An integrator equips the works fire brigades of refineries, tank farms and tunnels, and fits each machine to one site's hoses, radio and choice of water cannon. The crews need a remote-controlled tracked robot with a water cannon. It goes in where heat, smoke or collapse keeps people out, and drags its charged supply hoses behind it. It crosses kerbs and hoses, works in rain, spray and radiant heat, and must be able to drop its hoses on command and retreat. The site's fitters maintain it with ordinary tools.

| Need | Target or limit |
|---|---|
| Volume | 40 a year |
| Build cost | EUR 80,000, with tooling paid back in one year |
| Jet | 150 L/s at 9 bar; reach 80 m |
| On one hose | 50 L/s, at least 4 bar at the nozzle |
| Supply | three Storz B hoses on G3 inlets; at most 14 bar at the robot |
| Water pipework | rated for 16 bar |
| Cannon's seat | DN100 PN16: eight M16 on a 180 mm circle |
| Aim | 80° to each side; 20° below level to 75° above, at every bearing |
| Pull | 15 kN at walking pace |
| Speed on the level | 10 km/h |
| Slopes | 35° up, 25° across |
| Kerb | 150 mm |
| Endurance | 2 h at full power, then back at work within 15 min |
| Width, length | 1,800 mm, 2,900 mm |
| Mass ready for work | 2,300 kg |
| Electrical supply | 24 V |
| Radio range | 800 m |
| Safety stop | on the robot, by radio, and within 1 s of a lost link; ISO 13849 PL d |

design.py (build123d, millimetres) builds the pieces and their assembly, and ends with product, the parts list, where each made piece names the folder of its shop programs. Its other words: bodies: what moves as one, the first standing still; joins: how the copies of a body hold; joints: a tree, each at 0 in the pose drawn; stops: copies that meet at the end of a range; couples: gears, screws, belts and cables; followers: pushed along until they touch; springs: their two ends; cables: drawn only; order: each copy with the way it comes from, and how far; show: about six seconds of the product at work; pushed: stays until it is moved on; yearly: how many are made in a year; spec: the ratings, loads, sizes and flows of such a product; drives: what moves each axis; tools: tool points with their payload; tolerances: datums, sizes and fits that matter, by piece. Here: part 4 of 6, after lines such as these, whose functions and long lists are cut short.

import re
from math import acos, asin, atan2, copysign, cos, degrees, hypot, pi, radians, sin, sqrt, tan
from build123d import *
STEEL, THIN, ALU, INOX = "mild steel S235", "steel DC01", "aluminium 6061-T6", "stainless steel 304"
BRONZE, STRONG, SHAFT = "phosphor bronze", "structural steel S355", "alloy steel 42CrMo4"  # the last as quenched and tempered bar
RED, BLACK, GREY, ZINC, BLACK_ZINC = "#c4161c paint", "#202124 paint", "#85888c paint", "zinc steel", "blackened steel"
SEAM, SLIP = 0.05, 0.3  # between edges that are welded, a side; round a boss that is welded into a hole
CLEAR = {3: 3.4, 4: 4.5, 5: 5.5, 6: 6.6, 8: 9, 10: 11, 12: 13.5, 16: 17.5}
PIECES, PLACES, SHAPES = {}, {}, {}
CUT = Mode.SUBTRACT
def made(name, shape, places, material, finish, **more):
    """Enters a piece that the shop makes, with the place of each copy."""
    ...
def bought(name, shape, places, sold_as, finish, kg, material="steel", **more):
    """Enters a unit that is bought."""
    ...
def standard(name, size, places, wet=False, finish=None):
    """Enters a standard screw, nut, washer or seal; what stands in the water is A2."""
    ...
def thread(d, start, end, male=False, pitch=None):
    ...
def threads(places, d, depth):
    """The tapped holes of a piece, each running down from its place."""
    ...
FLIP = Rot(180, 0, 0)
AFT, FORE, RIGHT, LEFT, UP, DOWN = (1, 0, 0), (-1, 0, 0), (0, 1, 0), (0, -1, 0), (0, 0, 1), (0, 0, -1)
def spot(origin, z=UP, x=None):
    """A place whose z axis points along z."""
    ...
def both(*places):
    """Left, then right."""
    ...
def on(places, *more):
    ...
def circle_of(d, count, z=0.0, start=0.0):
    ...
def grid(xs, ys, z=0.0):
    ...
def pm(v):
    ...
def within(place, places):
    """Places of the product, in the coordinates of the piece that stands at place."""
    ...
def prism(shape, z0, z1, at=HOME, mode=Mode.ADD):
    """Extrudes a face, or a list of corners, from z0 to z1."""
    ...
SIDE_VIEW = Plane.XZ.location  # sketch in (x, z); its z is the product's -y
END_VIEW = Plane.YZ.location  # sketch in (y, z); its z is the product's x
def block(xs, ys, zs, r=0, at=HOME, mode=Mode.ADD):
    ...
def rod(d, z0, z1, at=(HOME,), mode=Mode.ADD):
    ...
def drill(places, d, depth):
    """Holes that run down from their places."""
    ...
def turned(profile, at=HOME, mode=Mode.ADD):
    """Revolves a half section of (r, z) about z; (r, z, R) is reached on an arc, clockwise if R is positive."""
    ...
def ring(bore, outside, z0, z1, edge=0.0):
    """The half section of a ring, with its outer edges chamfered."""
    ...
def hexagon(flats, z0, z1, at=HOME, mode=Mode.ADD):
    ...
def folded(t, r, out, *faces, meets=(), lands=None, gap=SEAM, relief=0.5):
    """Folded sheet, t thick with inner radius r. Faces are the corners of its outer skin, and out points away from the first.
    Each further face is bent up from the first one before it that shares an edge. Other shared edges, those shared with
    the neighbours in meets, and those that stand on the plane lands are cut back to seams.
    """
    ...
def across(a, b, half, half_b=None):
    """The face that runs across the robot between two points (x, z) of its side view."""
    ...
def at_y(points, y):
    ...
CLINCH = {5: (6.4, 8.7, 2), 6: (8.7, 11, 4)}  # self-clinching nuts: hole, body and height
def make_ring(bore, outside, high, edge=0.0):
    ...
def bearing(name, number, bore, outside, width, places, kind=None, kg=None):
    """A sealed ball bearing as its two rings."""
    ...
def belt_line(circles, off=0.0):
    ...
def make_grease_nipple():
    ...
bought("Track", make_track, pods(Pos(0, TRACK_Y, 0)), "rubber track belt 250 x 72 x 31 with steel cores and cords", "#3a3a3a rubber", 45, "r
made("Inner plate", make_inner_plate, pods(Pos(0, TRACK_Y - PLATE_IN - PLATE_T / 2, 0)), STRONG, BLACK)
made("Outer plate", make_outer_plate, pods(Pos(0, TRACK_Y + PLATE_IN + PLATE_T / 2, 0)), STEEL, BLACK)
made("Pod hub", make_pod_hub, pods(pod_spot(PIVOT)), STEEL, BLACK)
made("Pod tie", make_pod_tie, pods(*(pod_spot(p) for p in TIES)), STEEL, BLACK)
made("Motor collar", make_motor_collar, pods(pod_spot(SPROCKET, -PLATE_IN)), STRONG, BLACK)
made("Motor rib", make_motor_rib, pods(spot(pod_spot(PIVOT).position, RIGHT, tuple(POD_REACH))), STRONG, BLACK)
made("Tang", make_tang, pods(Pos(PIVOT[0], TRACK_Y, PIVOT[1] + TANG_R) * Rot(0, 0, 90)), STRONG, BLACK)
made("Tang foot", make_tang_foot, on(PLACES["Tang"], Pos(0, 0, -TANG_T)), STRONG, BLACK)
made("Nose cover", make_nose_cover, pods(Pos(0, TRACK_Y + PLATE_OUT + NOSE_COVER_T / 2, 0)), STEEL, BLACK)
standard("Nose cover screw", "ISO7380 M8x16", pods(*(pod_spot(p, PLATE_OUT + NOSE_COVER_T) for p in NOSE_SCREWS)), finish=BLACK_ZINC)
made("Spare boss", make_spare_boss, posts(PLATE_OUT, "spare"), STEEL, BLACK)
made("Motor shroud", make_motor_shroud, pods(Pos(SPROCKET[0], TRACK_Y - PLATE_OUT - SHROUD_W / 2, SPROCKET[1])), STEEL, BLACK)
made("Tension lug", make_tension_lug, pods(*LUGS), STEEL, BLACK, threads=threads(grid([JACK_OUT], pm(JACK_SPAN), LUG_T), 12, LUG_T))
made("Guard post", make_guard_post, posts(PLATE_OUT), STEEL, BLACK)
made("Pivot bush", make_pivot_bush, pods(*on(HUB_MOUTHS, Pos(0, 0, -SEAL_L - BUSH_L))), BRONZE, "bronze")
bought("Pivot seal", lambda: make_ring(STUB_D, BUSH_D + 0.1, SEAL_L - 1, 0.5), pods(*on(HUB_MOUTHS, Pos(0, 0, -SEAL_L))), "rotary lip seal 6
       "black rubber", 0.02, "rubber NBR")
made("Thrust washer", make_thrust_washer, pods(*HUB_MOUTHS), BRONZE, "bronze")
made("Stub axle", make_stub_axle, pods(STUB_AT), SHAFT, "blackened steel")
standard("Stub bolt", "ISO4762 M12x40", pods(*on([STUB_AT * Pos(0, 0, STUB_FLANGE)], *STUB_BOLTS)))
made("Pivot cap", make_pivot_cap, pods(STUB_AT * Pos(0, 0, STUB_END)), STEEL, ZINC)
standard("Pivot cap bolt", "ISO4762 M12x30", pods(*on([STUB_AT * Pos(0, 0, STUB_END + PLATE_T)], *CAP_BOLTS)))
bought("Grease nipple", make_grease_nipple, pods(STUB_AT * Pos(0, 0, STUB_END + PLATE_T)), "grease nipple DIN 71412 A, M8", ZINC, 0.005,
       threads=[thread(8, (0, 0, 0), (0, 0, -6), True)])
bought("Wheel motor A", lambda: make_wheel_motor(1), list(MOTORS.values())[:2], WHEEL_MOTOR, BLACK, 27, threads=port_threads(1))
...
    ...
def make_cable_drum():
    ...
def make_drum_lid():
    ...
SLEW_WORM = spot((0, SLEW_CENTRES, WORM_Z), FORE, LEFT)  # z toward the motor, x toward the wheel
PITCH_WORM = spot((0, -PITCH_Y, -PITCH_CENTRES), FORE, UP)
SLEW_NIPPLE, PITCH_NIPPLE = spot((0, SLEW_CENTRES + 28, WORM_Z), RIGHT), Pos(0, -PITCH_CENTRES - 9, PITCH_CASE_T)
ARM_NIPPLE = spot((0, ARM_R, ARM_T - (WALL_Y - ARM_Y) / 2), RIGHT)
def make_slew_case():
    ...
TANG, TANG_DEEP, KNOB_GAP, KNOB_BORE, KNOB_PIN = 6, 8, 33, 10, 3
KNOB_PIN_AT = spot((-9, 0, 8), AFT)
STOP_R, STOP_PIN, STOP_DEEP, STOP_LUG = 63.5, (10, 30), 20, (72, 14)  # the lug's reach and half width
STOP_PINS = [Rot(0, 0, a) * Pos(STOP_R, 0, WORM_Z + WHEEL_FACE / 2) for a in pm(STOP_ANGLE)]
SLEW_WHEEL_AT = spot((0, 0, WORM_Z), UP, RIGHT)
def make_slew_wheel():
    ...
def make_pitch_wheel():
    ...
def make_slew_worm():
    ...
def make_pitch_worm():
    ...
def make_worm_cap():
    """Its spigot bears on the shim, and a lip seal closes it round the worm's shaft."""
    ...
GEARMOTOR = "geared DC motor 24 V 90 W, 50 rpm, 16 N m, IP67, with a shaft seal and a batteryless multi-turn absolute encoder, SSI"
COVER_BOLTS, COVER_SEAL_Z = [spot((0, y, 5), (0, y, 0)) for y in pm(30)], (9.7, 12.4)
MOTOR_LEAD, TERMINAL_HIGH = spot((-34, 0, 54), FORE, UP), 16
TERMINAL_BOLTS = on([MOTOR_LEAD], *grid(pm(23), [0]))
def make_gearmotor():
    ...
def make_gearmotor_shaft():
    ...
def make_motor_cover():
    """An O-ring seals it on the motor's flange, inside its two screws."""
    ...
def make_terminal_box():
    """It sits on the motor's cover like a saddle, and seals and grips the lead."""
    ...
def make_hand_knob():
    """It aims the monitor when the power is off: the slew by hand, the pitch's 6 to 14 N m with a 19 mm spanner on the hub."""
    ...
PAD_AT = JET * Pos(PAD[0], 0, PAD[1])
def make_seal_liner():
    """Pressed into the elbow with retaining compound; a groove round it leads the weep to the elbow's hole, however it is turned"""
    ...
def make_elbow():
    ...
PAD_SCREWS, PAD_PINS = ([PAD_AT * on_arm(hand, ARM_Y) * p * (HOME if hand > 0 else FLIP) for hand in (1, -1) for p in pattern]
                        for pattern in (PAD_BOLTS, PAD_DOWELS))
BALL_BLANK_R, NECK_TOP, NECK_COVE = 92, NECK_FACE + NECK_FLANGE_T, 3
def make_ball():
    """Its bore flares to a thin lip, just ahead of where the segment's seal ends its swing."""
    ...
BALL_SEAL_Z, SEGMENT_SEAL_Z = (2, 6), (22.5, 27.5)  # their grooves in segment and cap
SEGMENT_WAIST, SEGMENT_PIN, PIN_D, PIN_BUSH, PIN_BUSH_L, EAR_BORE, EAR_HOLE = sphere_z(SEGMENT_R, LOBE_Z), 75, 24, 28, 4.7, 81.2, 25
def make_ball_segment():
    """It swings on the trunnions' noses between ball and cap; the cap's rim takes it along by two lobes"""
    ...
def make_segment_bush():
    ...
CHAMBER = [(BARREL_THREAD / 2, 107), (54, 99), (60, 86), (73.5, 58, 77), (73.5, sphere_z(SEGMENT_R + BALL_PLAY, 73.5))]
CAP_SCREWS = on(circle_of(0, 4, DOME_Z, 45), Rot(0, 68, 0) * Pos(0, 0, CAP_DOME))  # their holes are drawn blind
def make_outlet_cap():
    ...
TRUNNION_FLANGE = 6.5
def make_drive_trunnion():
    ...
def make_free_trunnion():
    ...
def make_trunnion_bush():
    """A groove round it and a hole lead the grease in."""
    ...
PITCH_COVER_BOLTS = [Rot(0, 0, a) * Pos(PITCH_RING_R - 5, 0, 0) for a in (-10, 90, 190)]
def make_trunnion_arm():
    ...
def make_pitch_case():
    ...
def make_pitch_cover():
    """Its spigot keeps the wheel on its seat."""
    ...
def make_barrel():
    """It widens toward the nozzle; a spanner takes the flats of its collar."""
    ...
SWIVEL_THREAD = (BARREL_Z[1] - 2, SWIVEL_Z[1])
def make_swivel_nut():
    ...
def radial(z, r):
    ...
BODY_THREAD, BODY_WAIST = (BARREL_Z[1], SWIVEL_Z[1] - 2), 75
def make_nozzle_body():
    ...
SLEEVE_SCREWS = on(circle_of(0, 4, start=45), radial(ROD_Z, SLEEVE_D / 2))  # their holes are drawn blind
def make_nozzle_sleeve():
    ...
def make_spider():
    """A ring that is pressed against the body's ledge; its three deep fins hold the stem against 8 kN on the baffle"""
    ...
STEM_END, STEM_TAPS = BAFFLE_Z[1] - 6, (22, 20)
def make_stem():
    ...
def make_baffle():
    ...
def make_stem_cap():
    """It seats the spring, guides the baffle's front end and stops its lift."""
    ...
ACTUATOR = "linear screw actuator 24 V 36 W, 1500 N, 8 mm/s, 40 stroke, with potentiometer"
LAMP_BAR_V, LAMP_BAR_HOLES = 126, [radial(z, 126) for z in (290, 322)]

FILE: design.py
def make_actuator():
    with BuildPart() as part:
        block((ACTUATOR_V - 20, LAMP_BAR_V), pm(24), (256, 372), 6)
        block((70, ACTUATOR_V), pm(16), (258, 314))
        rod(2 * BODY_WAIST, 250, 320, mode=CUT)
        rod(22, 362 - STROKE - 12, 362, [Pos(ACTUATOR_V, 0, 0)], CUT)
        rod(14.1, 362, 372, [Pos(ACTUATOR_V, 0, 0)], CUT)
        drill([radial(z, LAMP_BAR_V) for z in ACTUATOR_BOLTS], CLEAR[6], 56)
        drill([radial(z, LAMP_BAR_V) for z in ACTUATOR_BOLTS], 11, 7)
        drill(LAMP_BAR_HOLES, 5, 8)
    return part.part


def make_actuator_rod():
    with BuildPart() as part:
        rod(21.9, 362 - STROKE - 10, 362 - STROKE, [Pos(ACTUATOR_V, 0, 0)])
        rod(14, 362 - STROKE, ROD_Z - 28, [Pos(ACTUATOR_V, 0, 0)])
        block((78, ACTUATOR_V + 10), pm(11), (ROD_Z - 31, ROD_Z - 9), 2)
        rod(SLEEVE_D, 380, ROD_Z, mode=CUT)
        drill([radial(ROD_Z - 20, ACTUATOR_V + 10)], CLEAR[8], 36)
    return part.part


LAMP_BAR_AT, LAMP_BAR_T = radial(306, LAMP_BAR_V), 4
NOZZLE_LAMPS = grid([0], pm(50), LAMP_BAR_T)


def make_lamp_bar():
    with BuildPart() as part:
        block(pm(25), pm(74), (0, LAMP_BAR_T), 10)
        drill(within(LAMP_BAR_AT, on(LAMP_BAR_HOLES, Pos(0, 0, LAMP_BAR_T))), CLEAR[5], LAMP_BAR_T)
        seat(NOZZLE_LAMPS, LAMP_HOLES, 5, LEAD_HOLE, LAMP_BAR_T)
    return part.part


BOX_LEAN = 20
DRIVER_AT = spot((34, 0, 312), (cos(radians(BOX_LEAN)), 0, sin(radians(BOX_LEAN))), UP)


def make_box_bracket():
    """A U that shares the arms' screws and is the floor of the driver board's box."""
    half, pad = ARM_Y + ARM_T + BRACKET_T, (DRIVER_AT.inverse() * PAD_AT).position
    end = waist = BOX_HALF + 5
    leg = [(-end, 0), (pad.X + 30, 0), (pad.X + 30, pad.Z - 9), (pad.X + 12, pad.Z - 31), (-end, pad.Z - 31)]
    rim = [(-end, half), (pad.X + 30, half), (pad.X + 30, half - 12), (pad.X + 46, waist), (end, waist)]
    with BuildPart() as part:
        folded(BRACKET_T, 4, UP, [(x, y, 0) for x, y in rim] + [(x, -y, 0) for x, y in rim[::-1]], at_y(leg, half), at_y(leg, -half), gap=0)
        drill(within(DRIVER_AT, on(PAD_SCREWS, Pos(0, 0, ARM_T + BRACKET_T))), CLEAR[10], BRACKET_T)
        drill(BOX_HOLES, CLINCH[5][0], BRACKET_T)
        drill(BOARD_HOLES, 3, BRACKET_T)
    return part.part


ENTRY_HALF, ENTRY_Z, BOX_VENT = 48, (28, 60), spot((-42, BOX_HALF, 46), RIGHT)


def make_box_frame():
    """A length of square tube, seal-welded to its floor; the leads come in through a rubber plate in its lower wall."""
    high, inner = BOX_HIGH - 2, BOX_HALF - BOX_WALL
    with BuildPart() as part:
        block(pm(BOX_HALF), pm(BOX_HALF), (0, high), BOX_R)
        block(pm(inner), pm(inner), (0, high), BOX_R - BOX_WALL, mode=CUT)
        block(pm(ENTRY_HALF), ENTRY_Z, (-BOX_HALF, -inner), 10, END_VIEW, CUT)
        drill([BOX_VENT], 8, BOX_WALL)
    return part.part


def make_box_vent():
    with BuildPart() as part:
        turned([(0, -BOX_WALL), (4, -BOX_WALL), (4, 0), (6, 0), (6, 5), (0, 7, -12)])
        hexagon(13, 0, 3)
    return part.part


def make_box_cover():
    """A flat lid on four posts, which set its gasket's squeeze."""
    with BuildPart() as part:
        block(pm(BOX_HALF + 3), pm(BOX_HALF + 3), (0, LID_T), BOX_R + 3)
        drill(on(BOX_HOLES, Pos(0, 0, LID_T)), CLEAR[5], LID_T)
    return part.part


BOARD_SIZE, BOARD_T, BOARD_Z = (136, 112), 2, 10
PLUG_PITCH, PLUG_HIGH = 5.08, 22
# x, y and poles
VEHICLE_PLUGS = [(-54, 26, 5), (-36, 12, 6), (-54, -8, 5), (-36, -28, 6), (-22, -28, 6)]  # supply and CAN, relays, pump, left and right valves
MONITOR_PLUGS = [(-54, 26, 4), (-36, -4, 6), (-36, -38, 6), (-54, -4, 5), (-54, -30, 2)]  # supply and CAN, slew, pitch, nozzle, lamps


# Each box's leads: plug, diameter, and y where it passes the wall
BOX_LEADS = [[(0, 8, 30), (1, 7, 12), (2, 7, -6), (3, 7, -22), (4, 7, -36)], [(0, 8, 30), (1, 7, 10), (2, 7, -39), (3, 6, -5), (4, 5, -19), (4, 5, -28)]]


def box_lead(box, k):
    """Where a lead leaves its plug, and where it has passed the box's wall, in the box's coordinates."""
    socket, _, y_wall = BOX_LEADS[box][k]
    x, y, poles = (VEHICLE_PLUGS, MONITOR_PLUGS)[box][socket]
    start = Vector(x, y + (poles == 2) * (3 if k == socket else -3), BOARD_Z + BOARD_T + PLUG_HIGH)
    run = Vector(-BOX_HALF - x, y_wall - start.Y, (BOX_HALF + x) / 3)
    return spot(start, run), spot(start + run + run.normalized() * 6, run)


def make_lead_plate(box):
    """Rubber, with a groove that grips the wall."""
    wall = -BOX_HALF
    with BuildPart() as part:
        for grow, depth in ((2, (wall - 2, wall)), (0.2, (wall, wall + BOX_WALL)), (0.8, (wall + BOX_WALL, wall + BOX_WALL + 1.5))):
            block(pm(ENTRY_HALF + grow), (ENTRY_Z[0] - grow, ENTRY_Z[1] + grow), depth, 10 + grow, END_VIEW)
        for k, (_, d, _) in enumerate(BOX_LEADS[box]):
            rod(d, -20, 5, [box_lead(box, k)[1]], CUT)
    return part.part


def make_box_gasket():
    """A foam frame under the lid, which the tube's rim squeezes by a third."""
    with BuildPart() as part:
        block(pm(BOX_HALF + 2), pm(BOX_HALF + 2), (-3, 0), BOX_R + 2)
        block(pm(BOX_HALF - 6), pm(BOX_HALF - 6), (-3, 0), 2, mode=CUT)
    return part.part


def make_board():
    with BuildPart() as part:
        block(pm(BOARD_SIZE[0] / 2), pm(BOARD_SIZE[1] / 2), (0, BOARD_T))
        drill(on(BOARD_HOLES, Pos(0, 0, BOARD_T)), 3.2, BOARD_T)
    return part.part


def make_connector(poles):
    """A keyed header with its plug."""
    half = poles * PLUG_PITCH / 2
    with BuildPart() as part:
        block(pm(4.3), pm(half + 1), (0, 12))
        block((-4.3, 8), pm(half), (12, PLUG_HIGH))
        drill([Pos(0, (k + 0.5) * PLUG_PITCH - half, PLUG_HIGH) for k in range(poles)], 3, 5)
    return part.part


def make_spacer(d, flats, high):
    with BuildPart() as part:
        hexagon(flats, 0, high)
        rod(d, -d - 2, 0)
        drill([Pos(0, 0, high)], d, 2 * d + 1)
    return part.part


def spacer_threads(d, high):
    return [thread(d, (0, 0, 0), (0, 0, -d - 2), True), thread(d, (0, 0, high), (0, 0, high - 2 * d - 1))]


WORMS = [MONITOR_AT * SLEW_WORM, JET_AT * PITCH_WORM]
MOTOR_ENDS = [w * Pos(0, 0, half) for w, half in zip(WORMS, (SLEW_HALF, PITCH_HALF))]
KNOB_ENDS = [w * FLIP * Pos(0, 0, half) for w, half in zip(WORMS, (SLEW_HALF, PITCH_HALF))]
TRUNNIONS = [JET_AT * beside(EAR_Y, hand) * Rot(0, 0, 0 if hand < 0 else 180) for hand in (1, -1)]
BOXES = [CONTROL_AT, MONITOR_AT * DRIVER_AT]
ANODISED, DARK = "#85888c anodised aluminium", "#202124 anodised aluminium"
BARREL_END, CAP_THREAD_Z = (BARREL_Z[0] - 24, BARREL_Z[0] - SEAL_ROOM), (CHAMBER[0][1], BARREL_Z[0] - SEAL_ROOM)
SLEW_BEARING = "crossed-roller bearing CRBH 11020 UU, 110 x 160 x 20, sealed, preloaded, corrosion-proofed"
WHEEL_BRONZE = "throated worm wheel of aluminium bronze CuAl10Fe5Ni5, module 3, one start, right hand"


def fine_thread(d, ends, male=False):
    return [thread(d, *((0, 0, z) for z in ends), male, 2)]


made("Riser", make_riser, [MONITOR_AT], ALU, DARK)
standard("Monitor bolt", "ISO4017 M16x45", on([MONITOR_AT * Pos(0, 0, FLANGE_T)], *FLANGE_BOLTS))
bought("Slew bearing inner", lambda: make_ring(RACE[0], RACE_SPLIT, RACE[2]), [MONITOR_AT * Pos(0, 0, RACE_Z)], SLEW_BEARING, "steel", 0.65)
bought("Slew bearing outer", lambda: make_ring(RACE_SPLIT + 0.1, RACE[1], RACE[2], 0.6), [MONITOR_AT * Pos(0, 0, RACE_Z)], SLEW_BEARING, "steel", 0.85)
made("Turret sleeve", make_turret_sleeve, [MONITOR_AT], ALU, DARK)
made("Cable drum", make_cable_drum, [MONITOR_AT * SHELLS[0]], "aluminium 5052-H32", DARK)
made("Drum lid", make_drum_lid, [MONITOR_AT * SHELLS[1]], "aluminium 5052-H32", DARK)
standard("Drum screw", "ISO7380 M5x10", on([MONITOR_AT], *on(SHELLS, *DRUM_SCREWS)))
bought("Lock nut", make_lock_nut, [MONITOR_AT * Pos(0, 0, NUT_THREAD[0])], "stainless bearing lock nut KM22, M110 x 2", "stainless steel", 0.9, INOX,
       threads=fine_thread(110, (0, 19)))
bought("Key", make_key, [MONITOR_AT * spot((0, WHEEL_SEAT / 2, WORM_Z), RIGHT, UP)], "parallel key DIN 6885 A 8 x 7 x 18", "steel", 0.007)
bought("Slew wheel", make_slew_wheel, [MONITOR_AT * SLEW_WHEEL_AT], f"{WHEEL_BRONZE}, {SLEW_TEETH} teeth, bored to order", "bronze", 1.8, "bronze")
standard("Stop pin", "ISO2338 {}x{}".format(*STOP_PIN), on([MONITOR_AT], *on(STOP_PINS, Pos(0, 0, -STOP_DEEP))))
made("Slew case", make_slew_case, [MONITOR_AT], ALU, "#3c3e42 anodised aluminium")
made("Slew worm", make_slew_worm, WORMS[:1], SHAFT, "steel")
made("Pitch worm", make_pitch_worm, WORMS[1:], SHAFT, "steel")
bearing("Worm bearing", 7004, *WORM_BEARING, on(MOTOR_ENDS + KNOB_ENDS, Pos(0, 0, -WORM_SUNK - WORM_BEARING[2])), "angular-contact", 0.07)
made("Worm cap", make_worm_cap, KNOB_ENDS, ALU, DARK)
bought("Worm shim", lambda: make_ring(30, WORM_BEARING[1] - 0.2, WORM_SHIM), on(KNOB_ENDS, Pos(0, 0, -WORM_SUNK)), "shim rings DIN 988, 30 x 42, chosen to suit", "steel",
       0.0026)
bought("Worm seal", lambda: make_ring(WORM_SEAL[0], WORM_SEAL[1] + 0.1, WORM_SEAL[2], 0.5), on(KNOB_ENDS, Pos(0, 0, 6 - WORM_SEAL[2])),
       "rotary lip seal 12 x 22 x 7 with dust lip and stainless spring", "black rubber", 0.004, "rubber NBR")
standard("Case seal", "ORING 39x2", on([MOTOR_ENDS[0], KNOB_ENDS[0], MOTOR_ENDS[1], KNOB_ENDS[1]], Pos(0, 0, sum(CASE_SEAL_Z) / 2)))
standard("Worm cap screw", "ISO4762 M4x12", on(KNOB_ENDS, *on(WORM_BOLTS, Pos(0, 0, 6))))
bought("Hand knob", make_hand_knob, on(KNOB_ENDS, Pos(0, 0, KNOB_GAP)), "star knob 66 with a cross-drilled steel hub, hexagon 19, bore 10", "black plastic", 0.07, "PA6")
bought("Knob pin", lambda: make_ring(1.8, KNOB_PIN + 0.04, 18, 0.3), on(PLACES["Hand knob"], KNOB_PIN_AT), "slotted spring pin ISO 8752, 3 x 18", "stainless steel",
       0.00065, "stainless spring steel 301")
bought("Gearmotor", make_gearmotor, MOTOR_ENDS, GEARMOTOR, "steel", 0.85, threads=threads(COVER_BOLTS, 4, 7))
bought("Gearmotor shaft", make_gearmotor_shaft, MOTOR_ENDS, GEARMOTOR, "steel", 0.022)
standard("Gearmotor screw", "ISO4762 M4x20", on(MOTOR_ENDS, *on(WORM_BOLTS, Pos(0, 0, 14))))
made("Motor cover", make_motor_cover, MOTOR_ENDS, ALU, DARK)
standard("Motor cover seal", "ORING 59x2", on(MOTOR_ENDS, Pos(0, 0, sum(COVER_SEAL_Z) / 2)))
standard("Motor cover screw", "ISO7380 M4x10", on(MOTOR_ENDS, *on(COVER_BOLTS, Pos(0, 0, 4))))
bought("Terminal box", make_terminal_box, MOTOR_ENDS, "motor terminal box with saddle gasket and cable gland, for a lead of 7", "black plastic", 0.03, "PA6")
standard("Terminal box screw", "ISO4762 M4x20", on(MOTOR_ENDS, *on(TERMINAL_BOLTS, Pos(0, 0, TERMINAL_HIGH))))
made("Elbow", make_elbow, [MONITOR_AT], "aluminium A356", GREY)
made("Seal liner", make_seal_liner, [MONITOR_AT], INOX, "stainless steel")
standard("Turret bolt", "ISO4762 M8x90", on([MONITOR_AT * Pos(0, 0, CASE_Z[1] + ELBOW_FLANGE)], *TURRET_BOLTS))

standard("Spigot seal", "ORING 95x3", [MONITOR_AT * Pos(0, 0, -18), *(MONITOR_AT * Pos(0, 0, z + SEAL_ROOM / 2) for z in TURNING_SEALS),
                                       JET_AT * Pos(0, 0, NECK_END + 9)])
made("Ball", make_ball, [JET_AT], ALU, "#3c3e42 anodised aluminium")
standard("Neck screw", "ISO4762 M8x30", on([JET_AT * Pos(0, 0, NECK_TOP)], *NECK_BOLTS))
made("Ball segment", make_ball_segment, [JET_AT], ALU, DARK)
made("Segment bush", make_segment_bush, [JET_AT * beside(SEGMENT_PIN, hand) for hand in (1, -1)], BRONZE, "bronze")
standard("Ball seal", "ORING 141x3", [JET_AT * Pos(0, 0, sum(BALL_SEAL_Z) / 2)])
made("Outlet cap", make_outlet_cap, [JET_AT], ALU, "#3c3e42 anodised aluminium", threads=fine_thread(BARREL_THREAD, CAP_THREAD_Z))
standard("Outlet screw", "ISO7380 M4x5", on([JET_AT], *CAP_SCREWS))
standard("Segment seal", "ORING 151x4", [JET_AT * Pos(0, 0, sum(SEGMENT_SEAL_Z) / 2)])
made("Drive trunnion", make_drive_trunnion, TRUNNIONS[:1], INOX, "stainless steel")
made("Free trunnion", make_free_trunnion, TRUNNIONS[1:], INOX, "stainless steel")
standard("Trunnion screw", "ISO10642 M6x20", on(TRUNNIONS, *on(EAR_BOLTS, Pos(0, 0, TRUNNION_FLANGE))))
standard("Trunnion dowel", f"ISO2338 {DOWEL_D}x{EAR_DOWEL_L}", on(TRUNNIONS[:1], *on(EAR_DOWELS, Pos(0, 0, -EAR_DOWEL_DEEP))))
made("Trunnion bush", make_trunnion_bush, [JET_AT * beside(ARM_Y, hand) for hand in (1, -1)], BRONZE, "bronze")
made("Pitch case", make_pitch_case, [JET_AT * on_arm(1, ARM_Y)], ALU, ANODISED)
made("Trunnion arm", make_trunnion_arm, [JET_AT * on_arm(-1, ARM_Y + ARM_T)], ALU, ANODISED)
standard("Arm dowel", f"ISO2338 {PAD_DOWEL_D}x{PAD_DOWEL_L}", on([MONITOR_AT], *on(PAD_PINS, Pos(0, 0, -PAD_DOWEL_DEEP))))
standard("Arm screw", "ISO4762 M10x40", on([MONITOR_AT], *on(PAD_SCREWS, Pos(0, 0, ARM_T + BRACKET_T))))
bought("Pitch wheel", make_pitch_wheel, [JET_AT * spot((0, -PITCH_Y, 0), LEFT, DOWN)], f"{WHEEL_BRONZE}, {PITCH_TEETH} teeth, broached to order", "bronze", 0.8,
       "bronze")
made("Pitch cover", make_pitch_cover, [JET_AT * on_arm(1, ARM_Y + PITCH_CASE_T)], ALU, ANODISED)
standard("Pitch cover seal", "ORING 82x2", on(PLACES["Pitch cover"], Pos(0, 0, sum(CASE_SEAL_Z) / 2)))
bought("Monitor nipple", make_grease_nipple, [MONITOR_AT * SLEW_NIPPLE, PLACES["Pitch case"][0] * PITCH_NIPPLE, PLACES["Trunnion arm"][0] * ARM_NIPPLE],
       "stainless grease nipple DIN 71412 A, M8", "stainless steel", 0.005, INOX, threads=PIECES["Grease nipple"]["threads"])
standard("Pitch cover screw", "ISO4762 M4x10", on([JET_AT * on_arm(1, ARM_Y + PITCH_CASE_T + 4)], *PITCH_COVER_BOLTS))
made("Barrel", make_barrel, [JET_AT], ALU, ANODISED, threads=fine_thread(BARREL_THREAD, BARREL_END, True))
standard("Barrel seal", "ORING 102x3", [JET_AT * Pos(0, 0, BARREL_Z[0] - SEAL_ROOM / 2)])
standard("Nozzle seal", "ORING 111x3", [JET_AT * Pos(0, 0, BARREL_Z[1] + 5 + SEAL_ROOM / 2)])
made("Swivel nut", make_swivel_nut, [JET_AT], ALU, DARK, threads=fine_thread(UNION_THREAD, SWIVEL_THREAD))
made("Nozzle body", make_nozzle_body, [JET_AT], ALU, DARK, threads=fine_thread(UNION_THREAD, BODY_THREAD, True))
standard("Sleeve seal", "ORING 139x3", [JET_AT * Pos(0, 0, BODY_END - 16)])
made("Nozzle sleeve", make_nozzle_sleeve, [JET_AT], ALU, DARK)
standard("Sleeve screw", "ISO7380 M4x5", on([JET_AT], *SLEEVE_SCREWS))
made("Spider", make_spider, [JET_AT * Pos(0, 0, SPIDER_Z)], INOX, "stainless steel")
made("Stem", make_stem, [JET_AT], INOX, "stainless steel")
standard("Stem bolt", "ISO4762 M12x45", [JET_AT * Pos(0, 0, SPIDER_Z) * FLIP], wet=True)
made("Baffle", make_baffle, [JET_AT], ALU, DARK)
# The springs hold the baffle back with 3.1 kN, and let it lift 11 at the 6.3 kN of full flow. The stack is drawn as one sleeve
bought("Baffle spring", lambda: make_ring(20.4, 40, STEM_END - BAFFLE_Z[0] - 12), [JET_AT * Pos(0, 0, BAFFLE_Z[0] + 12)],
       "stack of 42 stainless 17-7PH disc springs 40 x 20.4 x 2.5, 144.9 free, 300 N/mm", "stainless steel", 0.77, INOX)
made("Stem cap", make_stem_cap, [JET_AT * Pos(0, 0, STEM_END)], ALU, DARK)
standard("Stem cap screw", "ISO4762 M10x40", [JET_AT * Pos(0, 0, BAFFLE_Z[1] + BAFFLE_LIFT)], wet=True)
bought("Actuator", make_actuator, [JET_AT], ACTUATOR, BLACK, 0.8, "aluminium", threads=threads(LAMP_BAR_HOLES, 5, 8))
bought("Actuator rod", make_actuator_rod, [JET_AT], ACTUATOR, BLACK, 0.15)
standard("Actuator screw", "ISO4762 M6x55", [JET_AT * radial(z, LAMP_BAR_V - 7) for z in ACTUATOR_BOLTS])
standard("Rod screw", "ISO4762 M8x40", [JET_AT * radial(ROD_Z - 20, ACTUATOR_V + 10)])
made("Lamp bar", make_lamp_bar, [JET_AT * LAMP_BAR_AT], "aluminium 5052-H32", BLACK)
standard("Lamp bar screw", "ISO4762 M5x10", on([JET_AT], *on(LAMP_BAR_HOLES, Pos(0, 0, LAMP_BAR_T))))
work_lamp("Nozzle lamp", on([JET_AT * LAMP_BAR_AT], *NOZZLE_LAMPS), "#e0cc30", LAMP_BAR_T, ahead=8, spotlight=True)
grommets("Lamp grommet", on([JET_AT * LAMP_BAR_AT], *NOZZLE_LAMPS), LEAD_HOLE, 5, LAMP_BAR_T)
grommets("Drum grommet", behind([MONITOR_AT], [DRUM_MOUTH], DRUM_T), DRUM_HOLE, 8, DRUM_T)
made("Box bracket", make_box_bracket, BOXES[1:], STEEL, BLACK)
made("Box frame", make_box_frame, BOXES, STEEL, BLACK)
bought("Box vent", make_box_vent, on(BOXES, BOX_VENT), "screw-in membrane vent M8 x 1, IP68, with captive seal", "stainless steel", 0.006, INOX,
       threads=[thread(8, (0, 0, 0), (0, 0, -BOX_WALL), True, 1)])
LIDS = on(BOXES, Pos(0, 0, BOX_HIGH))
made("Box cover", make_box_cover, LIDS, THIN, BLACK)
bought("Box gasket", make_box_gasket, LIDS, "self-adhesive frame of closed-cell EPDM foam, 8 x 3", "black rubber", 0.003, "foam")
bought("Box post", lambda: make_spacer(5, 8, BOX_HIGH), on(BOXES, *BOX_HOLES), "hexagon spacer M5 x 70, male and female", "brass", 0.03, "brass",
       threads=spacer_threads(5, BOX_HIGH))
for box, label in enumerate(("Vehicle", "Monitor")):
    bought(f"{label} lead plate", lambda box=box: make_lead_plate(box), [BOXES[box]],
           f"rubber cable entry plate 96 x 32, pierced for {len(BOX_LEADS[box])} leads", "black rubber", 0.02, "rubber EPDM")
standard("Box nut", "CLINCH M5", behind(BOXES[1:], BOX_HOLES, BRACKET_T))
standard("Box washer", "NYLON M5", on(LIDS, *on(BOX_HOLES, Pos(0, 0, LID_T))))  # seals the screw
standard("Box screw", "ISO4762 M5x12", on(LIDS, *on(BOX_HOLES, Pos(0, 0, LID_T + 1))))
bought("Board spacer", lambda: make_spacer(3, 5.5, BOARD_Z), on(BOXES, *BOARD_HOLES), "hexagon spacer M3 x 10, male and female", "brass", 0.002, "brass",
       threads=spacer_threads(3, BOARD_Z))
made("Vehicle board", make_board, [BOXES[0] * Pos(0, 0, BOARD_Z)], "FR4", "green")
made("Monitor board", make_board, [BOXES[1] * Pos(0, 0, BOARD_Z)], "FR4", "green")
PLUGS = [[box * Pos(x, y, BOARD_Z + BOARD_T) for x, y, _ in plugs] for box, plugs in zip(BOXES, (VEHICLE_PLUGS, MONITOR_PLUGS))]
for poles in (2, 4, 5, 6):
    bought(f"Connector {poles}P", lambda poles=poles: make_connector(poles),
           [place for place, plug in zip(PLUGS[0] + PLUGS[1], VEHICLE_PLUGS + MONITOR_PLUGS) if plug[2] == poles],
           f"keyed plug and board socket MSTB 2.5 HC, {poles} poles at 5.08, 16 A", "#4c9a50 plastic", 0.003 * poles, "PA6")
standard("Board screw", "ISO4762 M3x6", on(BOXES, *on(BOARD_HOLES, Pos(0, 0, BOARD_Z + BOARD_T))))


# ---------------------------------------------------------------- water main

MAIN_WALL, MAIN_R, MAIN_SKEW, MAIN_JOINT, MAIN_FLANGE_T, CAP_T, PORT_L = 4, 125, 30, 400, 22, 15, 14
HEADER_FLANGE_T, HEADER_D, HEADER_HALF, INLET_D, INLET_PITCH, INLET_END = 15, 168, 292, 88.9, 190, 1025
HEADER_GAP, SADDLE_T, SADDLE_HALF = 40, 10, 70  # room for the torch between header and flanges
HEADER_X = BULKHEAD_X + HEADER_FLANGE_T + HEADER_GAP + HEADER_D / 2
MAIN_ELBOW_AT = Pos(MONITOR_AT.position.X, 0, MAIN_Z) * Rot(0, 0, MAIN_SKEW)
MAIN_KINK = MAIN_Y / sin(radians(MAIN_SKEW))  # from the monitor's axis
MAIN_PIPE_AT = MAIN_ELBOW_AT * Pos(MAIN_KINK, 0, 0) * Rot(0, 0, -MAIN_SKEW)
MAIN_L = MAIN_JOINT - 2 - MAIN_PIPE_AT.position.X
STUB_L = HEADER_X - 42 - MAIN_JOINT - 2
INLETS = [spot((HEADER_X + 64, y, MAIN_Z), AFT, UP) for y in (-INLET_PITCH, 0, INLET_PITCH)]
INLET_L, INLET_THREAD, INLET_THREAD_L, INLET_THREAD_PITCH = INLET_END - HEADER_X - 64, 87.9, 22, 2.309  # G3
HEADER_ENDS = both(spot((HEADER_X, HEADER_HALF, MAIN_Z), RIGHT))


def make_pipe(length, start=0.0, end=0.0, d=MAIN_D):
    """A length of tube along x, with mitres."""
    first, last = (d * tan(radians(a)) for a in (start, end))
    with BuildPart() as part:
        turned(ring(d - 2 * MAIN_WALL, d, -d, length + d), END_VIEW)
        prism([(-first, -d), (length - last, -d), (length + last, d), (first, d)], -d, d, mode=Mode.INTERSECT)
    return part.part

def make_skew_pipe():
    return make_pipe(MAIN_KINK - MAIN_R, end=MAIN_SKEW / 2)


def make_main_pipe():
    return make_pipe(MAIN_L, start=-MAIN_SKEW / 2)


def make_header_stub():
    return make_pipe(STUB_L)


def make_main_elbow():
    with BuildPart() as part:
        with BuildSketch(Plane.XY.offset(MAIN_R)):
            Circle(MAIN_D / 2)
            Circle(MAIN_D / 2 - MAIN_WALL, mode=CUT)
        revolve(axis=Axis((MAIN_R, 0, MAIN_R), LEFT), revolution_arc=90)
    return part.part


def make_main_flange():
    low, r = MAIN_Z + MAIN_R - MONITOR_AT.position.Z + NOSE_T, FLANGE_D / 2
    with BuildPart() as part:
        turned([(MAIN_D / 2 - MAIN_WALL, low), (MAIN_D / 2, low), (MAIN_D / 2, -MAIN_FLANGE_T), (r - 1, -MAIN_FLANGE_T), (r, 1 - MAIN_FLANGE_T), (r, -1),
                (r - 1, 0),
                (SPIGOT_D / 2 + 1, 0), (SPIGOT_D / 2, -2), (SPIGOT_D / 2, -19), (BORE / 2, -19), (BORE / 2, -23)])
        drill(FLANGE_BOLTS, 16, MAIN_FLANGE_T)
        drill([FEED_WAY], FEED_HOLE, MAIN_FLANGE_T)
    return part.part


def make_pipe_coupling():
    with BuildPart() as part:
        turned(ring(MAIN_D, 152, -45, 45, 4))
        block((70, 96), pm(26), pm(38), 6)
    return part.part


def make_header():
    with BuildPart() as part:
        add(make_pipe(2 * HEADER_HALF, d=HEADER_D))
        rod(INLET_D + SLIP, 0, HEADER_D, [spot((HEADER_HALF + y, 0, 0), LEFT) for y in (-INLET_PITCH, 0, INLET_PITCH)], CUT)
        rod(MAIN_D + SLIP, 0, HEADER_D, [spot((HEADER_HALF + MAIN_Y, 0, 0), RIGHT)], CUT)
    return part.part


def make_header_cap():
    with BuildPart() as part:
        rod(HEADER_D, 0, CAP_T)
        drill([Pos(0, -52, CAP_T)], 20, CAP_T)
    return part.part


def make_header_flange():
    """One at each end of the header takes the hoses' drag to the bulkhead."""
    with BuildPart() as part:
        block(pm(86), pm(86), (0, HEADER_FLANGE_T), 16)
        drill([Pos(0, 0, HEADER_FLANGE_T)], MAIN_D + SLIP, HEADER_FLANGE_T)
        drill(on(HEADER_BOLTS, Pos(0, 0, HEADER_FLANGE_T)), 12, HEADER_FLANGE_T)
    return part.part


def make_header_saddle():
    """Two of these stand between the header and its left flange."""
    with BuildPart() as part:
        block((-HEADER_GAP - HEADER_D / 2, -56), pm(SADDLE_HALF), pm(SADDLE_T / 2), at=SIDE_VIEW)
        rod(HEADER_D + 2 * SEAM, *pm(SADDLE_T), [SIDE_VIEW], CUT)
    return part.part


def make_inlet_nipple():
    r, root = INLET_THREAD / 2, INLET_L - INLET_THREAD_L
    with BuildPart() as part:
        turned([(38, 0), (INLET_D / 2, 0), (INLET_D / 2, root - 6), (r - 1.8, root - 6), (r - 1.8, root), (r, root), (r, INLET_L - 1.8), (r - 1.8, INLET_L),
                (38, INLET_L)])
    return part.part


COUPLING_D, COUPLING_BORE, SOCKET_D, SOCKET_Z, SOCKET_PLAY, DOG_Z, DOG_DEEP = 104, 76, 88, (14, 48), 0.1, (28, 40), 2.5
BREAKAWAY = "breakaway hose coupling G3, 16 bar, with check valve, plug-in Storz B adapter, locking dogs and 24 V 30 W, 1200 N spring-return release actuator"


def locking_dog(r):
    """The section of the dogs, and of the groove that they lie in; both flanks slope at 45 degrees."""
    a, b = DOG_Z
    return [(r, a), (r - DOG_DEEP, a + DOG_DEEP), (r - DOG_DEEP, b - DOG_DEEP), (r, b)]


def make_inlet_coupling():
    """The socket that stays on the robot. A sleeve holds its dogs in until the actuator under it draws the sleeve back.

    Dogs, sleeve and seal are drawn as one with it
    """
    r, bore, socket, (floor, mouth) = COUPLING_D / 2, COUPLING_BORE / 2, SOCKET_D / 2, SOCKET_Z
    with BuildPart() as part:
        turned([(INLET_THREAD / 2, -INLET_THREAD_L), (r, -INLET_THREAD_L), (r, mouth), (socket, mouth), *reversed(locking_dog(socket)), (socket, floor),
                (bore, floor), (bore, 0), (INLET_THREAD / 2, 0)])
        block((-84, -50), pm(20), (4, 46), 4)
    return part.part


def make_inlet_adapter():
    """Storz B with its two claws. On release it leaves the socket with the hose, so the claws need not turn"""
    r, bore, spigot, (tip, shoulder) = COUPLING_D / 2, COUPLING_BORE / 2, (SOCKET_D - SOCKET_PLAY) / 2, SOCKET_Z
    with BuildPart() as part:
        turned([(bore, tip), (spigot - 2, tip), (spigot, tip + 4), *locking_dog(spigot), (spigot, shoulder), (r, shoulder), (63, 54), (63, 84), (r, 84),
                (r, 72), (bore, 72)])
        for place in circle_of(0, 2, start=90):
            block((53, 60), pm(11), (84, 102), 2, place)
    return part.part


def make_spray_valve():
    with BuildPart() as part:
        rod(20, -PORT_L, 0)
        hexagon(30, 0, 56)
        rod(32, 10, 62, [spot((0, 0, 30), AFT)])
        rod(12, -PORT_L, 56, mode=CUT)
    return part.part


def make_plug(d, rod_l=0):
    """A plug, or with a rod a level sender."""
    with BuildPart() as part:
        rod(d, -PORT_L, 0)
        hexagon(d + 7, 0, 9)
        if rod_l:
            rod(16, -rod_l, 20)
    return part.part


CAP_PORTS = [Pos(HEADER_X, hand * (HEADER_HALF + CAP_T), MAIN_Z - 52) * Rot(-90 * hand, 0, 0) for hand in (-1, 1)]
CAP_THREAD = [thread(20, (0, 0, 0), (0, 0, -PORT_L), True, 1.5)]
made("Main flange", make_main_flange, [MONITOR_AT * Pos(0, 0, -NOSE_T)], INOX, "stainless steel")
bought("Main elbow", make_main_elbow, [MAIN_ELBOW_AT], "butt-welding elbow EN 10253, 90 degrees, short radius, 133 x 4", "stainless steel", 2.5, INOX)
made("Skew pipe", make_skew_pipe, [MAIN_ELBOW_AT * Pos(MAIN_R, 0, 0)], INOX, "stainless steel")
made("Main pipe", make_main_pipe, [MAIN_PIPE_AT], INOX, "stainless steel")
bought("Pipe coupling", make_pipe_coupling, [spot((MAIN_JOINT, MAIN_Y, MAIN_Z), AFT, LEFT)], "grip pipe coupling (clamp) for 133 tube, 16 bar, EPDM sleeve",
       "stainless steel", 2.2, INOX)
made("Header stub", make_header_stub, [Pos(MAIN_JOINT + 2, MAIN_Y, MAIN_Z)], INOX, "stainless steel")
made("Header flange", make_header_flange, HEADER_FLANGES, INOX, "stainless steel")
made("Header saddle", make_header_saddle, [Pos(HEADER_X, y - MAIN_Y, MAIN_Z) for y in pm(52)], INOX, "stainless steel")
made("Header", make_header, [Pos(HEADER_X, -HEADER_HALF, MAIN_Z) * Rot(0, 0, 90)], INOX, "stainless steel")
made("Header cap", make_header_cap, [spot(p.position, Plane(p).z_dir, (-hand, 0, 0)) for p, hand in zip(HEADER_ENDS, (-1, 1))], INOX, "stainless steel")
made("Inlet nipple", make_inlet_nipple, INLETS, INOX, "stainless steel",
     threads=[thread(INLET_THREAD, (0, 0, INLET_L - INLET_THREAD_L), (0, 0, INLET_L), True, INLET_THREAD_PITCH)])
standard("Header bolt", "ISO4762 M12x25", on([ahead_of_bulkhead(y, MAIN_Z) for y in pm(MAIN_Y)], *HEADER_BOLTS))
bought("Inlet coupling", make_inlet_coupling, on(INLETS, Pos(0, 0, INLET_L)), BREAKAWAY, "aluminium", 1.65, "aluminium",
       threads=[thread(INLET_THREAD, (0, 0, -INLET_THREAD_L), (0, 0, 0), pitch=INLET_THREAD_PITCH)])
bought("Inlet adapter", make_inlet_adapter, PLACES["Inlet coupling"], BREAKAWAY, "aluminium", 0.75, "aluminium")
bought("Spray valve", make_spray_valve, CAP_PORTS[:1], "solenoid water valve 24 V 10 W, 16 bar, M20 x 1.5 with captive seal", "brass", 0.5, "brass",
       threads=CAP_THREAD)
bought("Drain plug", lambda: make_plug(20), CAP_PORTS[1:], "drain plug M20 x 1.5 with captive seal", "brass", 0.07, "brass", threads=CAP_THREAD)


# ---------------------------------------------------------------- engine, hydraulics and supply

BELL_END, FAN_Z, FOOT_T = 330, 145, 12
PUMP_BOLTS = grid([0], pm(73))  # SAE B
PUMP_AT = ENGINE_AT * spot((BELL_END, 0, 0), AFT, UP)
SILENCER_AT, SILENCER_BOLTS = ENGINE_AT * Pos(0, 190, 330), grid(pm(95), [-62])
SHIELD_Y, SHIELD_X, SHIELD_Z = 276, (-200, 330), (790, 1052)
SHIELD_BOLTS = [spot((x, SHIELD_Y, z), RIGHT) for x, z in ((-120, 978), (260, 978), (-150, 840), (130, 840))]  # on the silencer, and on the manifold

def make_engine():
    """Four cylinders along x, the crankshaft on the x axis, with alternator, starter and feet."""
    seat = FLOOR_Z + MOUNT_HIGH - ENGINE_AT.position.Z
    with BuildPart() as part:
        prism([(-150, -80), (150, -80), (150, 40), (112, 90), (112, 262), (-112, 262), (-112, 90), (-150, 40)], -250, 230, END_VIEW)
        prism([(-120, -80), (-120, -215, 30), (-80, -255), (80, -255), (120, -215, 30), (120, -80)], -225, 200, END_VIEW)  # sump
        block((-240, 220), pm(102), (262, 350), 14)  # head
        prism([(-78, 350), (78, 350), (70, 424, 24), (-70, 424, 24)], -228, 208, END_VIEW)  # rocker cover
        rod(52, 424, 446, [Pos(150, 0, 0)])  # oil filler
        block((8, 32), (-194, -140), (0, 24), 4)
        turned([(0, 24), (6, 24), (6, 420), (14, 424), (14, 446), (0, 446)], Pos(20, -182, 0))  # dipstick
        prism([(-190, 20, 60), (-60, -100, 50), (110, -100, 50), (130, 190, 60), (-190, 190, 60)], -288, -250, END_VIEW)  # gear case
        turned([(0, 230), (165, 230), (200, 262), (200, BELL_END - 12), (150, BELL_END), (0, BELL_END)], END_VIEW)  # SAE 4 housing
        drill([spot((BELL_END, 0, 0), AFT)], 101.6, 14)
        drill([spot((BELL_END, 0, 0), AFT)], 22.2, 46)
        drill(within(ENGINE_AT, on([PUMP_AT], *PUMP_BOLTS)), 12, 24)
        for y, z, d in ((0, 0, 140), (0, FAN_Z, 110), (195, 170, 76)):  # pulleys
            rod(d, -322, -280, [spot((0, y, z), AFT)])
        prism(Face(Wire(belt_line([(0, 0, 66), (195, 170, 34), (0, FAN_Z, 51)]))), -314, -302, END_VIEW)  # belt and its guard
        rod(90, -372, -322, [spot((0, 0, FAN_Z), AFT)])
        for blade in circle_of(0, 7):
            block((40, 185), pm(38), pm(1.5), 14, spot((-352, 0, FAN_Z), AFT) * blade * Rot(22, 0, 0))
        rod(124, -285, -150, [spot((0, 195, 170), AFT)])  # alternator
        block((-270, -230), (100, 160), (150, 190))
        rod(96, 30, 245, [spot((0, 186, 20), AFT)])  # starter
        rod(52, 90, 245, [spot((0, 176, 84), AFT)])
        block((-250, -30), (-200, -112), (70, 190), 14)  # injection pump
        rod(86, -215, -112, [spot((110, 0, 70), RIGHT)])  # oil filter
        block((-210, 190), (-172, -102), (280, 344), 24)  # inlet manifold
        block((-210, 190), (102, 225), (272, 330), 24)  # exhaust manifold
        drill(within(ENGINE_AT, on([SILENCER_AT], *SILENCER_BOLTS)), 10, 20)
        drill([Pos(0, 190, 330)], 44, 30)
        rod(20, -56, 0, within(ENGINE_AT, SHIELD_BOLTS[2:]))
        drill(within(ENGINE_AT, SHIELD_BOLTS[2:]), 8, 14)
        for mount in within(ENGINE_AT, both(*ENGINE_MOUNTS)):
            x, y, _ = mount.position
            hand = 1 if y > 0 else -1
            block((x - 32, x + 32), sorted((hand * 140, y + hand * 26)), (seat, seat + FOOT_T), 8)
            prism([(hand * 140, seat), (hand * 292, seat), (hand * 292, seat + FOOT_T + 4), (hand * 140, 36)], x - 6, x + 6, END_VIEW)
            drill([Pos(x, y, seat + FOOT_T)], CLEAR[12], FOOT_T)
    return part.part


def make_pump():
    """Two swashplate sections and the charge pump along z; x is up. The shaft's 13 splines are drawn plain"""
    with BuildPart() as part:
        rod(22, -44, 0)
        rod(101.5, -10, 0)
        prism([(-62, -30, 20), (-16, -94, 12), (16, -94, 12), (62, -30, 20), (62, 30, 20), (16, 94, 12), (-16, 94, 12), (-62, 30, 20)], 0, 14)
        rod(108, 14, 60)
        for z in (60, 190):
            block((-78, 70), pm(84), (z, z + 110), 26)
            block((70, 112), pm(46), (z + 20, z + 90), 6)  # servo valve
            rod(36, -104, 104, [spot((94, 0, z + 55), RIGHT)])  # its two solenoids
        rod(130, 170, 310)
        block(pm(46), pm(42), (310, 385), 18)
        drill(on(PUMP_BOLTS, Pos(0, 0, 14)), CLEAR[12], 14)
    return part.part


def make_silencer():
    """The tail pipe is clamped in its outlet."""
    outlet, bosses = SILENCER_AT.inverse() * EXHAUST_AT, within(SILENCER_AT, SHIELD_BOLTS[:2])
    with BuildPart() as part:
        block(pm(112), (-76, 34), (0, 10), 10)
        rod(56, 10, 60)
        turned([(0, -170), (52, -170), (62, -160), (62, 300), (52, 310), (0, 310)], spot((0, 10, 108), AFT))
        rod(EXHAUST_D + 5, -100, -22, [outlet])
        rod(EXHAUST_D + 10, -38, -24, [outlet])
        block((25, 39), pm(16), (-38, -24), 3, outlet)
        rod(EXHAUST_D, EXHAUST_RUN[0], 0, [outlet], CUT)
        rod(20, -28, 0, bosses)
        drill(bosses, 8, 14)
        drill(on(SILENCER_BOLTS, Pos(0, 0, 10)), CLEAR[10], 10)
    return part.part


def make_heat_shield():
    """Bright stainless between the exhaust and the oil tank, its filler and the roof, with air on both sides."""
    (a, b), (low, top), y, pipe = SHIELD_X, SHIELD_Z, SHIELD_Y + SKIN_T, EXHAUST_AT.position.X + 7
    with BuildPart() as part:
        folded(SKIN_T, SKIN_T, RIGHT, at_y([(a, low), (b, low), (b, top), (a, top)], y), [(a, y, top), (b, y, top), (b, 150, top), (a, 150, top)], gap=0)
        block((pipe - 32, pipe + 32), (100, 254), (top - SKIN_T, top), 20, mode=CUT)
        drill(on(SHIELD_BOLTS, Pos(0, 0, SKIN_T)), CLEAR[8], SKIN_T)
    return part.part


CORE_HALF, CORE_Z, CORE_SPLIT = 270, (60, 420), 90
WALL_BOLTS = [spot((-COOLER_HALF[0], y, z), FORE) for y in pm(COOLER_HALF[1] - 10) for z in (70, 240, 410)]


def make_cooler():
    """The water core lies left of the oil core, under its expansion tank. A shroud closes their backs, and its ring takes in two thirds of the fan's blades."""
    fan, (x, y) = spot((0, 0, ENGINE_AT.position.Z + FAN_Z - FLOOR_Z), AFT), COOLER_HALF
    with BuildPart() as part:
        block((-32, 54), pm(CORE_HALF), CORE_Z)
        block((32, 52), pm(CORE_HALF - 2), (CORE_Z[0] + 2, CORE_Z[1] - 2), mode=CUT)
        turned(ring(0, 406, x, 78), fan)
        turned(ring(0, 400, x, 78), fan, CUT)
        for z in (CORE_Z[0] - 36, CORE_Z[1]):
            for span in ((-CORE_HALF, CORE_SPLIT - 1), (CORE_SPLIT + 1, CORE_HALF)):
                block(pm(x), span, (z, z + 36))
        block((-12, x), (-120, CORE_SPLIT - 10), (CORE_Z[1] + 36, CORE_Z[1] + 72), 8)
        for slot in range(-250, 251, 25):
            block((-32, -26), (slot - 5, slot + 5), (66, 414), mode=CUT)
        for hand in (-1, 1):
            block(pm(x), sorted((hand * CORE_HALF, hand * y)), (6, CORE_Z[1] + 36))
            block(pm(x), sorted((hand * CORE_HALF, hand * 366)), (0, 6), 4)
        drill(on(COOLER_HOLES, Pos(0, 0, 6)), CLEAR[8], 6)
        drill(WALL_BOLTS, 6, 14)
    return part.part


def on_wall(y, z):
    """A place in the middle of the air wall, looking aft."""
    return spot((WALL_X, y, z), AFT, UP)


# Monitor, nose camera, strobes and nose lamps
WALL_LEADS = [on_wall(-325, 520), on_wall(264, 405), *both(on_wall(439, 775)), *both(on_wall(444, 515))]
HOSE_PLATE_AT, HOSE_PLATE = TANK_AT * spot((TANK_HALF - WALL_T / 2, 35, 52), UP, RIGHT), (35, 35)  # in the tank's rear leg
HOSE_WAYS = [(404, 503, 22), (404, 473, 22), (430, 473, 14), (430, 503, 10), (444, 470, 5)]  # the front pod's lines: y, z and diameter


def make_air_wall():
    """Closes hood and hull round the cooler, so that the hot air ahead of it can't come back to the fan."""
    half, tub, top, low = FRAME_Y - TUBE / 2 - 2, HULL_HALF - HULL_T - 2, 898, BELLY_Z + HULL_T + 2
    pipe, at = (WALL_X - MONITOR_AT.position.X) * tan(radians(MAIN_SKEW)), Pos(WALL_X, 0, 0) * END_VIEW
    edge = [(tub, low, HULL_R), (tub, FLOOR_Z + 1), (half, FLOOR_Z + 1, 4), (half, top, 4)]
    with BuildPart() as part:
        prism(edge + [(-p[0], *p[1:]) for p in reversed(edge)], *pm(WALL_T / 2), at)
        block(pm(CORE_HALF), [FLOOR_Z + z for z in CORE_Z], pm(WALL_T), 6, at, CUT)
        block((pipe - 81, pipe + 81), (low - 100, MAIN_Z + MAIN_D / 2 + 3), pm(WALL_T), 66, at, CUT)
        rod(WIDE_HOLE, *pm(WALL_T), WALL_LEADS, CUT)
        rod(CLEAR[6], 0, WALL_T, on([COOLER_AT], *WALL_BOLTS), CUT)
    return part.part


def through_leg(k):
    return spot((HOSE_PLATE_AT.position.X, *HOSE_WAYS[k][:2]), AFT, UP)


def make_hose_plate():
    """Rubber, with a groove that grips the tank's leg; the slits through which the hoses go in are not drawn"""
    with BuildPart() as part:
        for grow, depth in ((0.8, (-WALL_T / 2 - 2, -WALL_T / 2)), (0.2, pm(WALL_T / 2)), (0.8, (WALL_T / 2, WALL_T / 2 + 2))):
            block(*(pm(half + grow) for half in HOSE_PLATE), depth, 10 + grow, SIDE_VIEW)
        for k, (_, _, d) in enumerate(HOSE_WAYS):
            rod(d, *pm(2 * WALL_T), within(HOSE_PLATE_AT, [through_leg(k)]), CUT)
    return part.part


TANK_T, TANK_Z, TANK_BOSS, BOSS_L, BOSS_THREAD = 3, (109, 494), 36, 34, (27, 2)
# Filler, outlet, return, level sender and drain
TANK_PORTS = [Pos(204, 16, TANK_Z[1]), spot((TANK_HALF, 0, TANK_Z[0] + 34), AFT), spot((-TANK_HALF, 0, TANK_Z[0] + 34), FORE), Pos(-150, 0, TANK_Z[1]),
              spot((TANK_HALF, 54, TANK_Z[0] + 24), AFT)]
BOSS_IN, SUCTION_D, SUCTION_WALL, SUCTION_L = 6, 30, 2, 340
GUSSETS = [Rot(0, 0, turn) * Pos(TANK_HALF - TANK_T, y, TANK_Z[0]) for turn in (0, 180) for y in pm(TANK_W / 2 - 2.5 * TANK_T)]


def make_tank_wrapper():
    """Top, ends, legs and feet; the front pod's hoses run through whichever leg stands aft."""
    half, top = TANK_W / 2, TANK_Z[1]
    ends = [across((x, top), (x, TANK_T), half) for x in pm(TANK_HALF)]
    feet = [across((hand * TANK_HALF, TANK_T), (hand * (TANK_HALF + 42), TANK_T), half) for hand in (-1, 1)]
    with BuildPart() as part:
        folded(TANK_T, TANK_T, UP, across((-TANK_HALF, top), (TANK_HALF, top), half), *ends, *feet, gap=0)
        drill(TANK_PORTS, TANK_BOSS + SLIP, TANK_T)
        drill(on(TANK_HOLES, Pos(0, 0, TANK_T)), CLEAR[8], TANK_T)
        block(*map(pm, HOSE_PLATE), pm(2 * TANK_HALF), 10, TANK_AT.inverse() * HOSE_PLATE_AT * SIDE_VIEW, CUT)
    return part.part


def make_tank_side():
    """One side and half the bottom."""
    x, y, (low, top) = TANK_HALF - TANK_T, TANK_W / 2, (TANK_Z[0], TANK_Z[1] - TANK_T)
    with BuildPart() as part:
        folded(TANK_T, TANK_T, RIGHT, at_y([(-x, low), (x, low), (x, top - 2), (x - 2, top), (2 - x, top), (-x, top - 2)], y),
               [(-x, y, low), (x, y, low), (x, 0, low), (-x, 0, low)])
    return part.part


def make_tank_gusset():
    """Braces a leg against the bottom, right under a side wall."""
    with BuildPart() as part:
        prism([(0, -8), (-8, 0), (-110, 0), (-110, -8), (-8, 3 * TANK_T - TANK_Z[0]), (0, 3 * TANK_T - TANK_Z[0])], *pm(TANK_T / 2), SIDE_VIEW)
    return part.part


def make_swash_plate():
    """Stands across the tank's middle, open at the bottom and at its upper corners."""
    y, top = TANK_W / 2 - TANK_T, TANK_Z[1] - TANK_T
    with BuildPart() as part:
        prism([(-y, TANK_Z[0] + 30), (y, TANK_Z[0] + 30), (y, top - 20), (y - 20, top), (20 - y, top), (-y, top - 20)], *pm(TANK_T / 2), END_VIEW)
    return part.part


def make_tank_boss():
    return make_ring(BOSS_THREAD[0], TANK_BOSS, BOSS_L, 1)


def make_suction_pipe():
    """Leads the outlet to the tank's middle, beside the swash plate, where it stays covered uphill and downhill"""
    return make_ring(SUCTION_D - 2 * SUCTION_WALL, SUCTION_D, SUCTION_L)


def make_breather():
    with BuildPart() as part:
        turned([(0, -14), (BOSS_THREAD[0] / 2, -14), (BOSS_THREAD[0] / 2, 0), (22, 0), (22, 4), (36, 4), (36, 34), (30, 40), (0, 40)])
    return part.part


def make_valve_block():
    with BuildPart() as part:
        block(pm(66), pm(65), (0, 10), 6)
        block(pm(44), pm(65), (10, 96), 3)
        rod(38, 96, 158, grid([22], pm(34)))  # brake and bypass solenoids
        drill(on(VALVE_HOLES, Pos(0, 0, 10)), CLEAR[8], 10)
    return part.part


AIR_PORTS = [Pos(0, -80, 110) * Rot(0, 12, 0) * Pos(0, 0, 108), Pos(0, 168, 185)]  # inlet and outlet


def make_air_filter():
    with BuildPart() as part:
        turned([(0, -204), (26, -204), (38, -192), (38, -140), (84, -140), (84, 120), (90, 120), (90, 160), (70, 172), (0, 172)], spot((0, 0, 110), LEFT))
        block(pm(66), pm(206), (0, 6), 12)
        for y in pm(110):
            block(pm(24), (y - 14, y + 14), (6, 34))
        for place in AIR_PORTS:
            rod(AIR_HOSE[0], -75, 0, [place])
        drill(on(AIR_FILTER_HOLES, Pos(0, 0, 6)), CLEAR[8], 6)
    return part.part


def make_oil_filter():
    with BuildPart() as part:
        block(pm(24), pm(56), (0, 6), 6)
        block(pm(24), pm(30), (6, 108), 4)
        turned([(0, -190), (38, -190), (48, -180), (48, -24), (0, -24)], spot((0, 0, 62), AFT))
        drill(on(SMALL_HOLES, Pos(0, 0, 6)), CLEAR[8], 6)
    return part.part


def make_case(size, holes, fins=0):
    """A bought case on a 4 mm flange."""
    x, y, z = size
    with BuildPart() as part:
        block(pm(x / 2), pm(holes[-1].position.Y + 8), (0, 4), 5)
        block(pm(x / 2), pm(y / 2), (4, z), 8)
        for k in range(fins):
            middle = (k - (fins - 1) / 2) * 12
            block(pm(x / 2 - 10), (middle - 2, middle + 2), (z, z + 10))
        drill(on(holes, Pos(0, 0, 4)), CLEAR[5], 4)
    return part.part
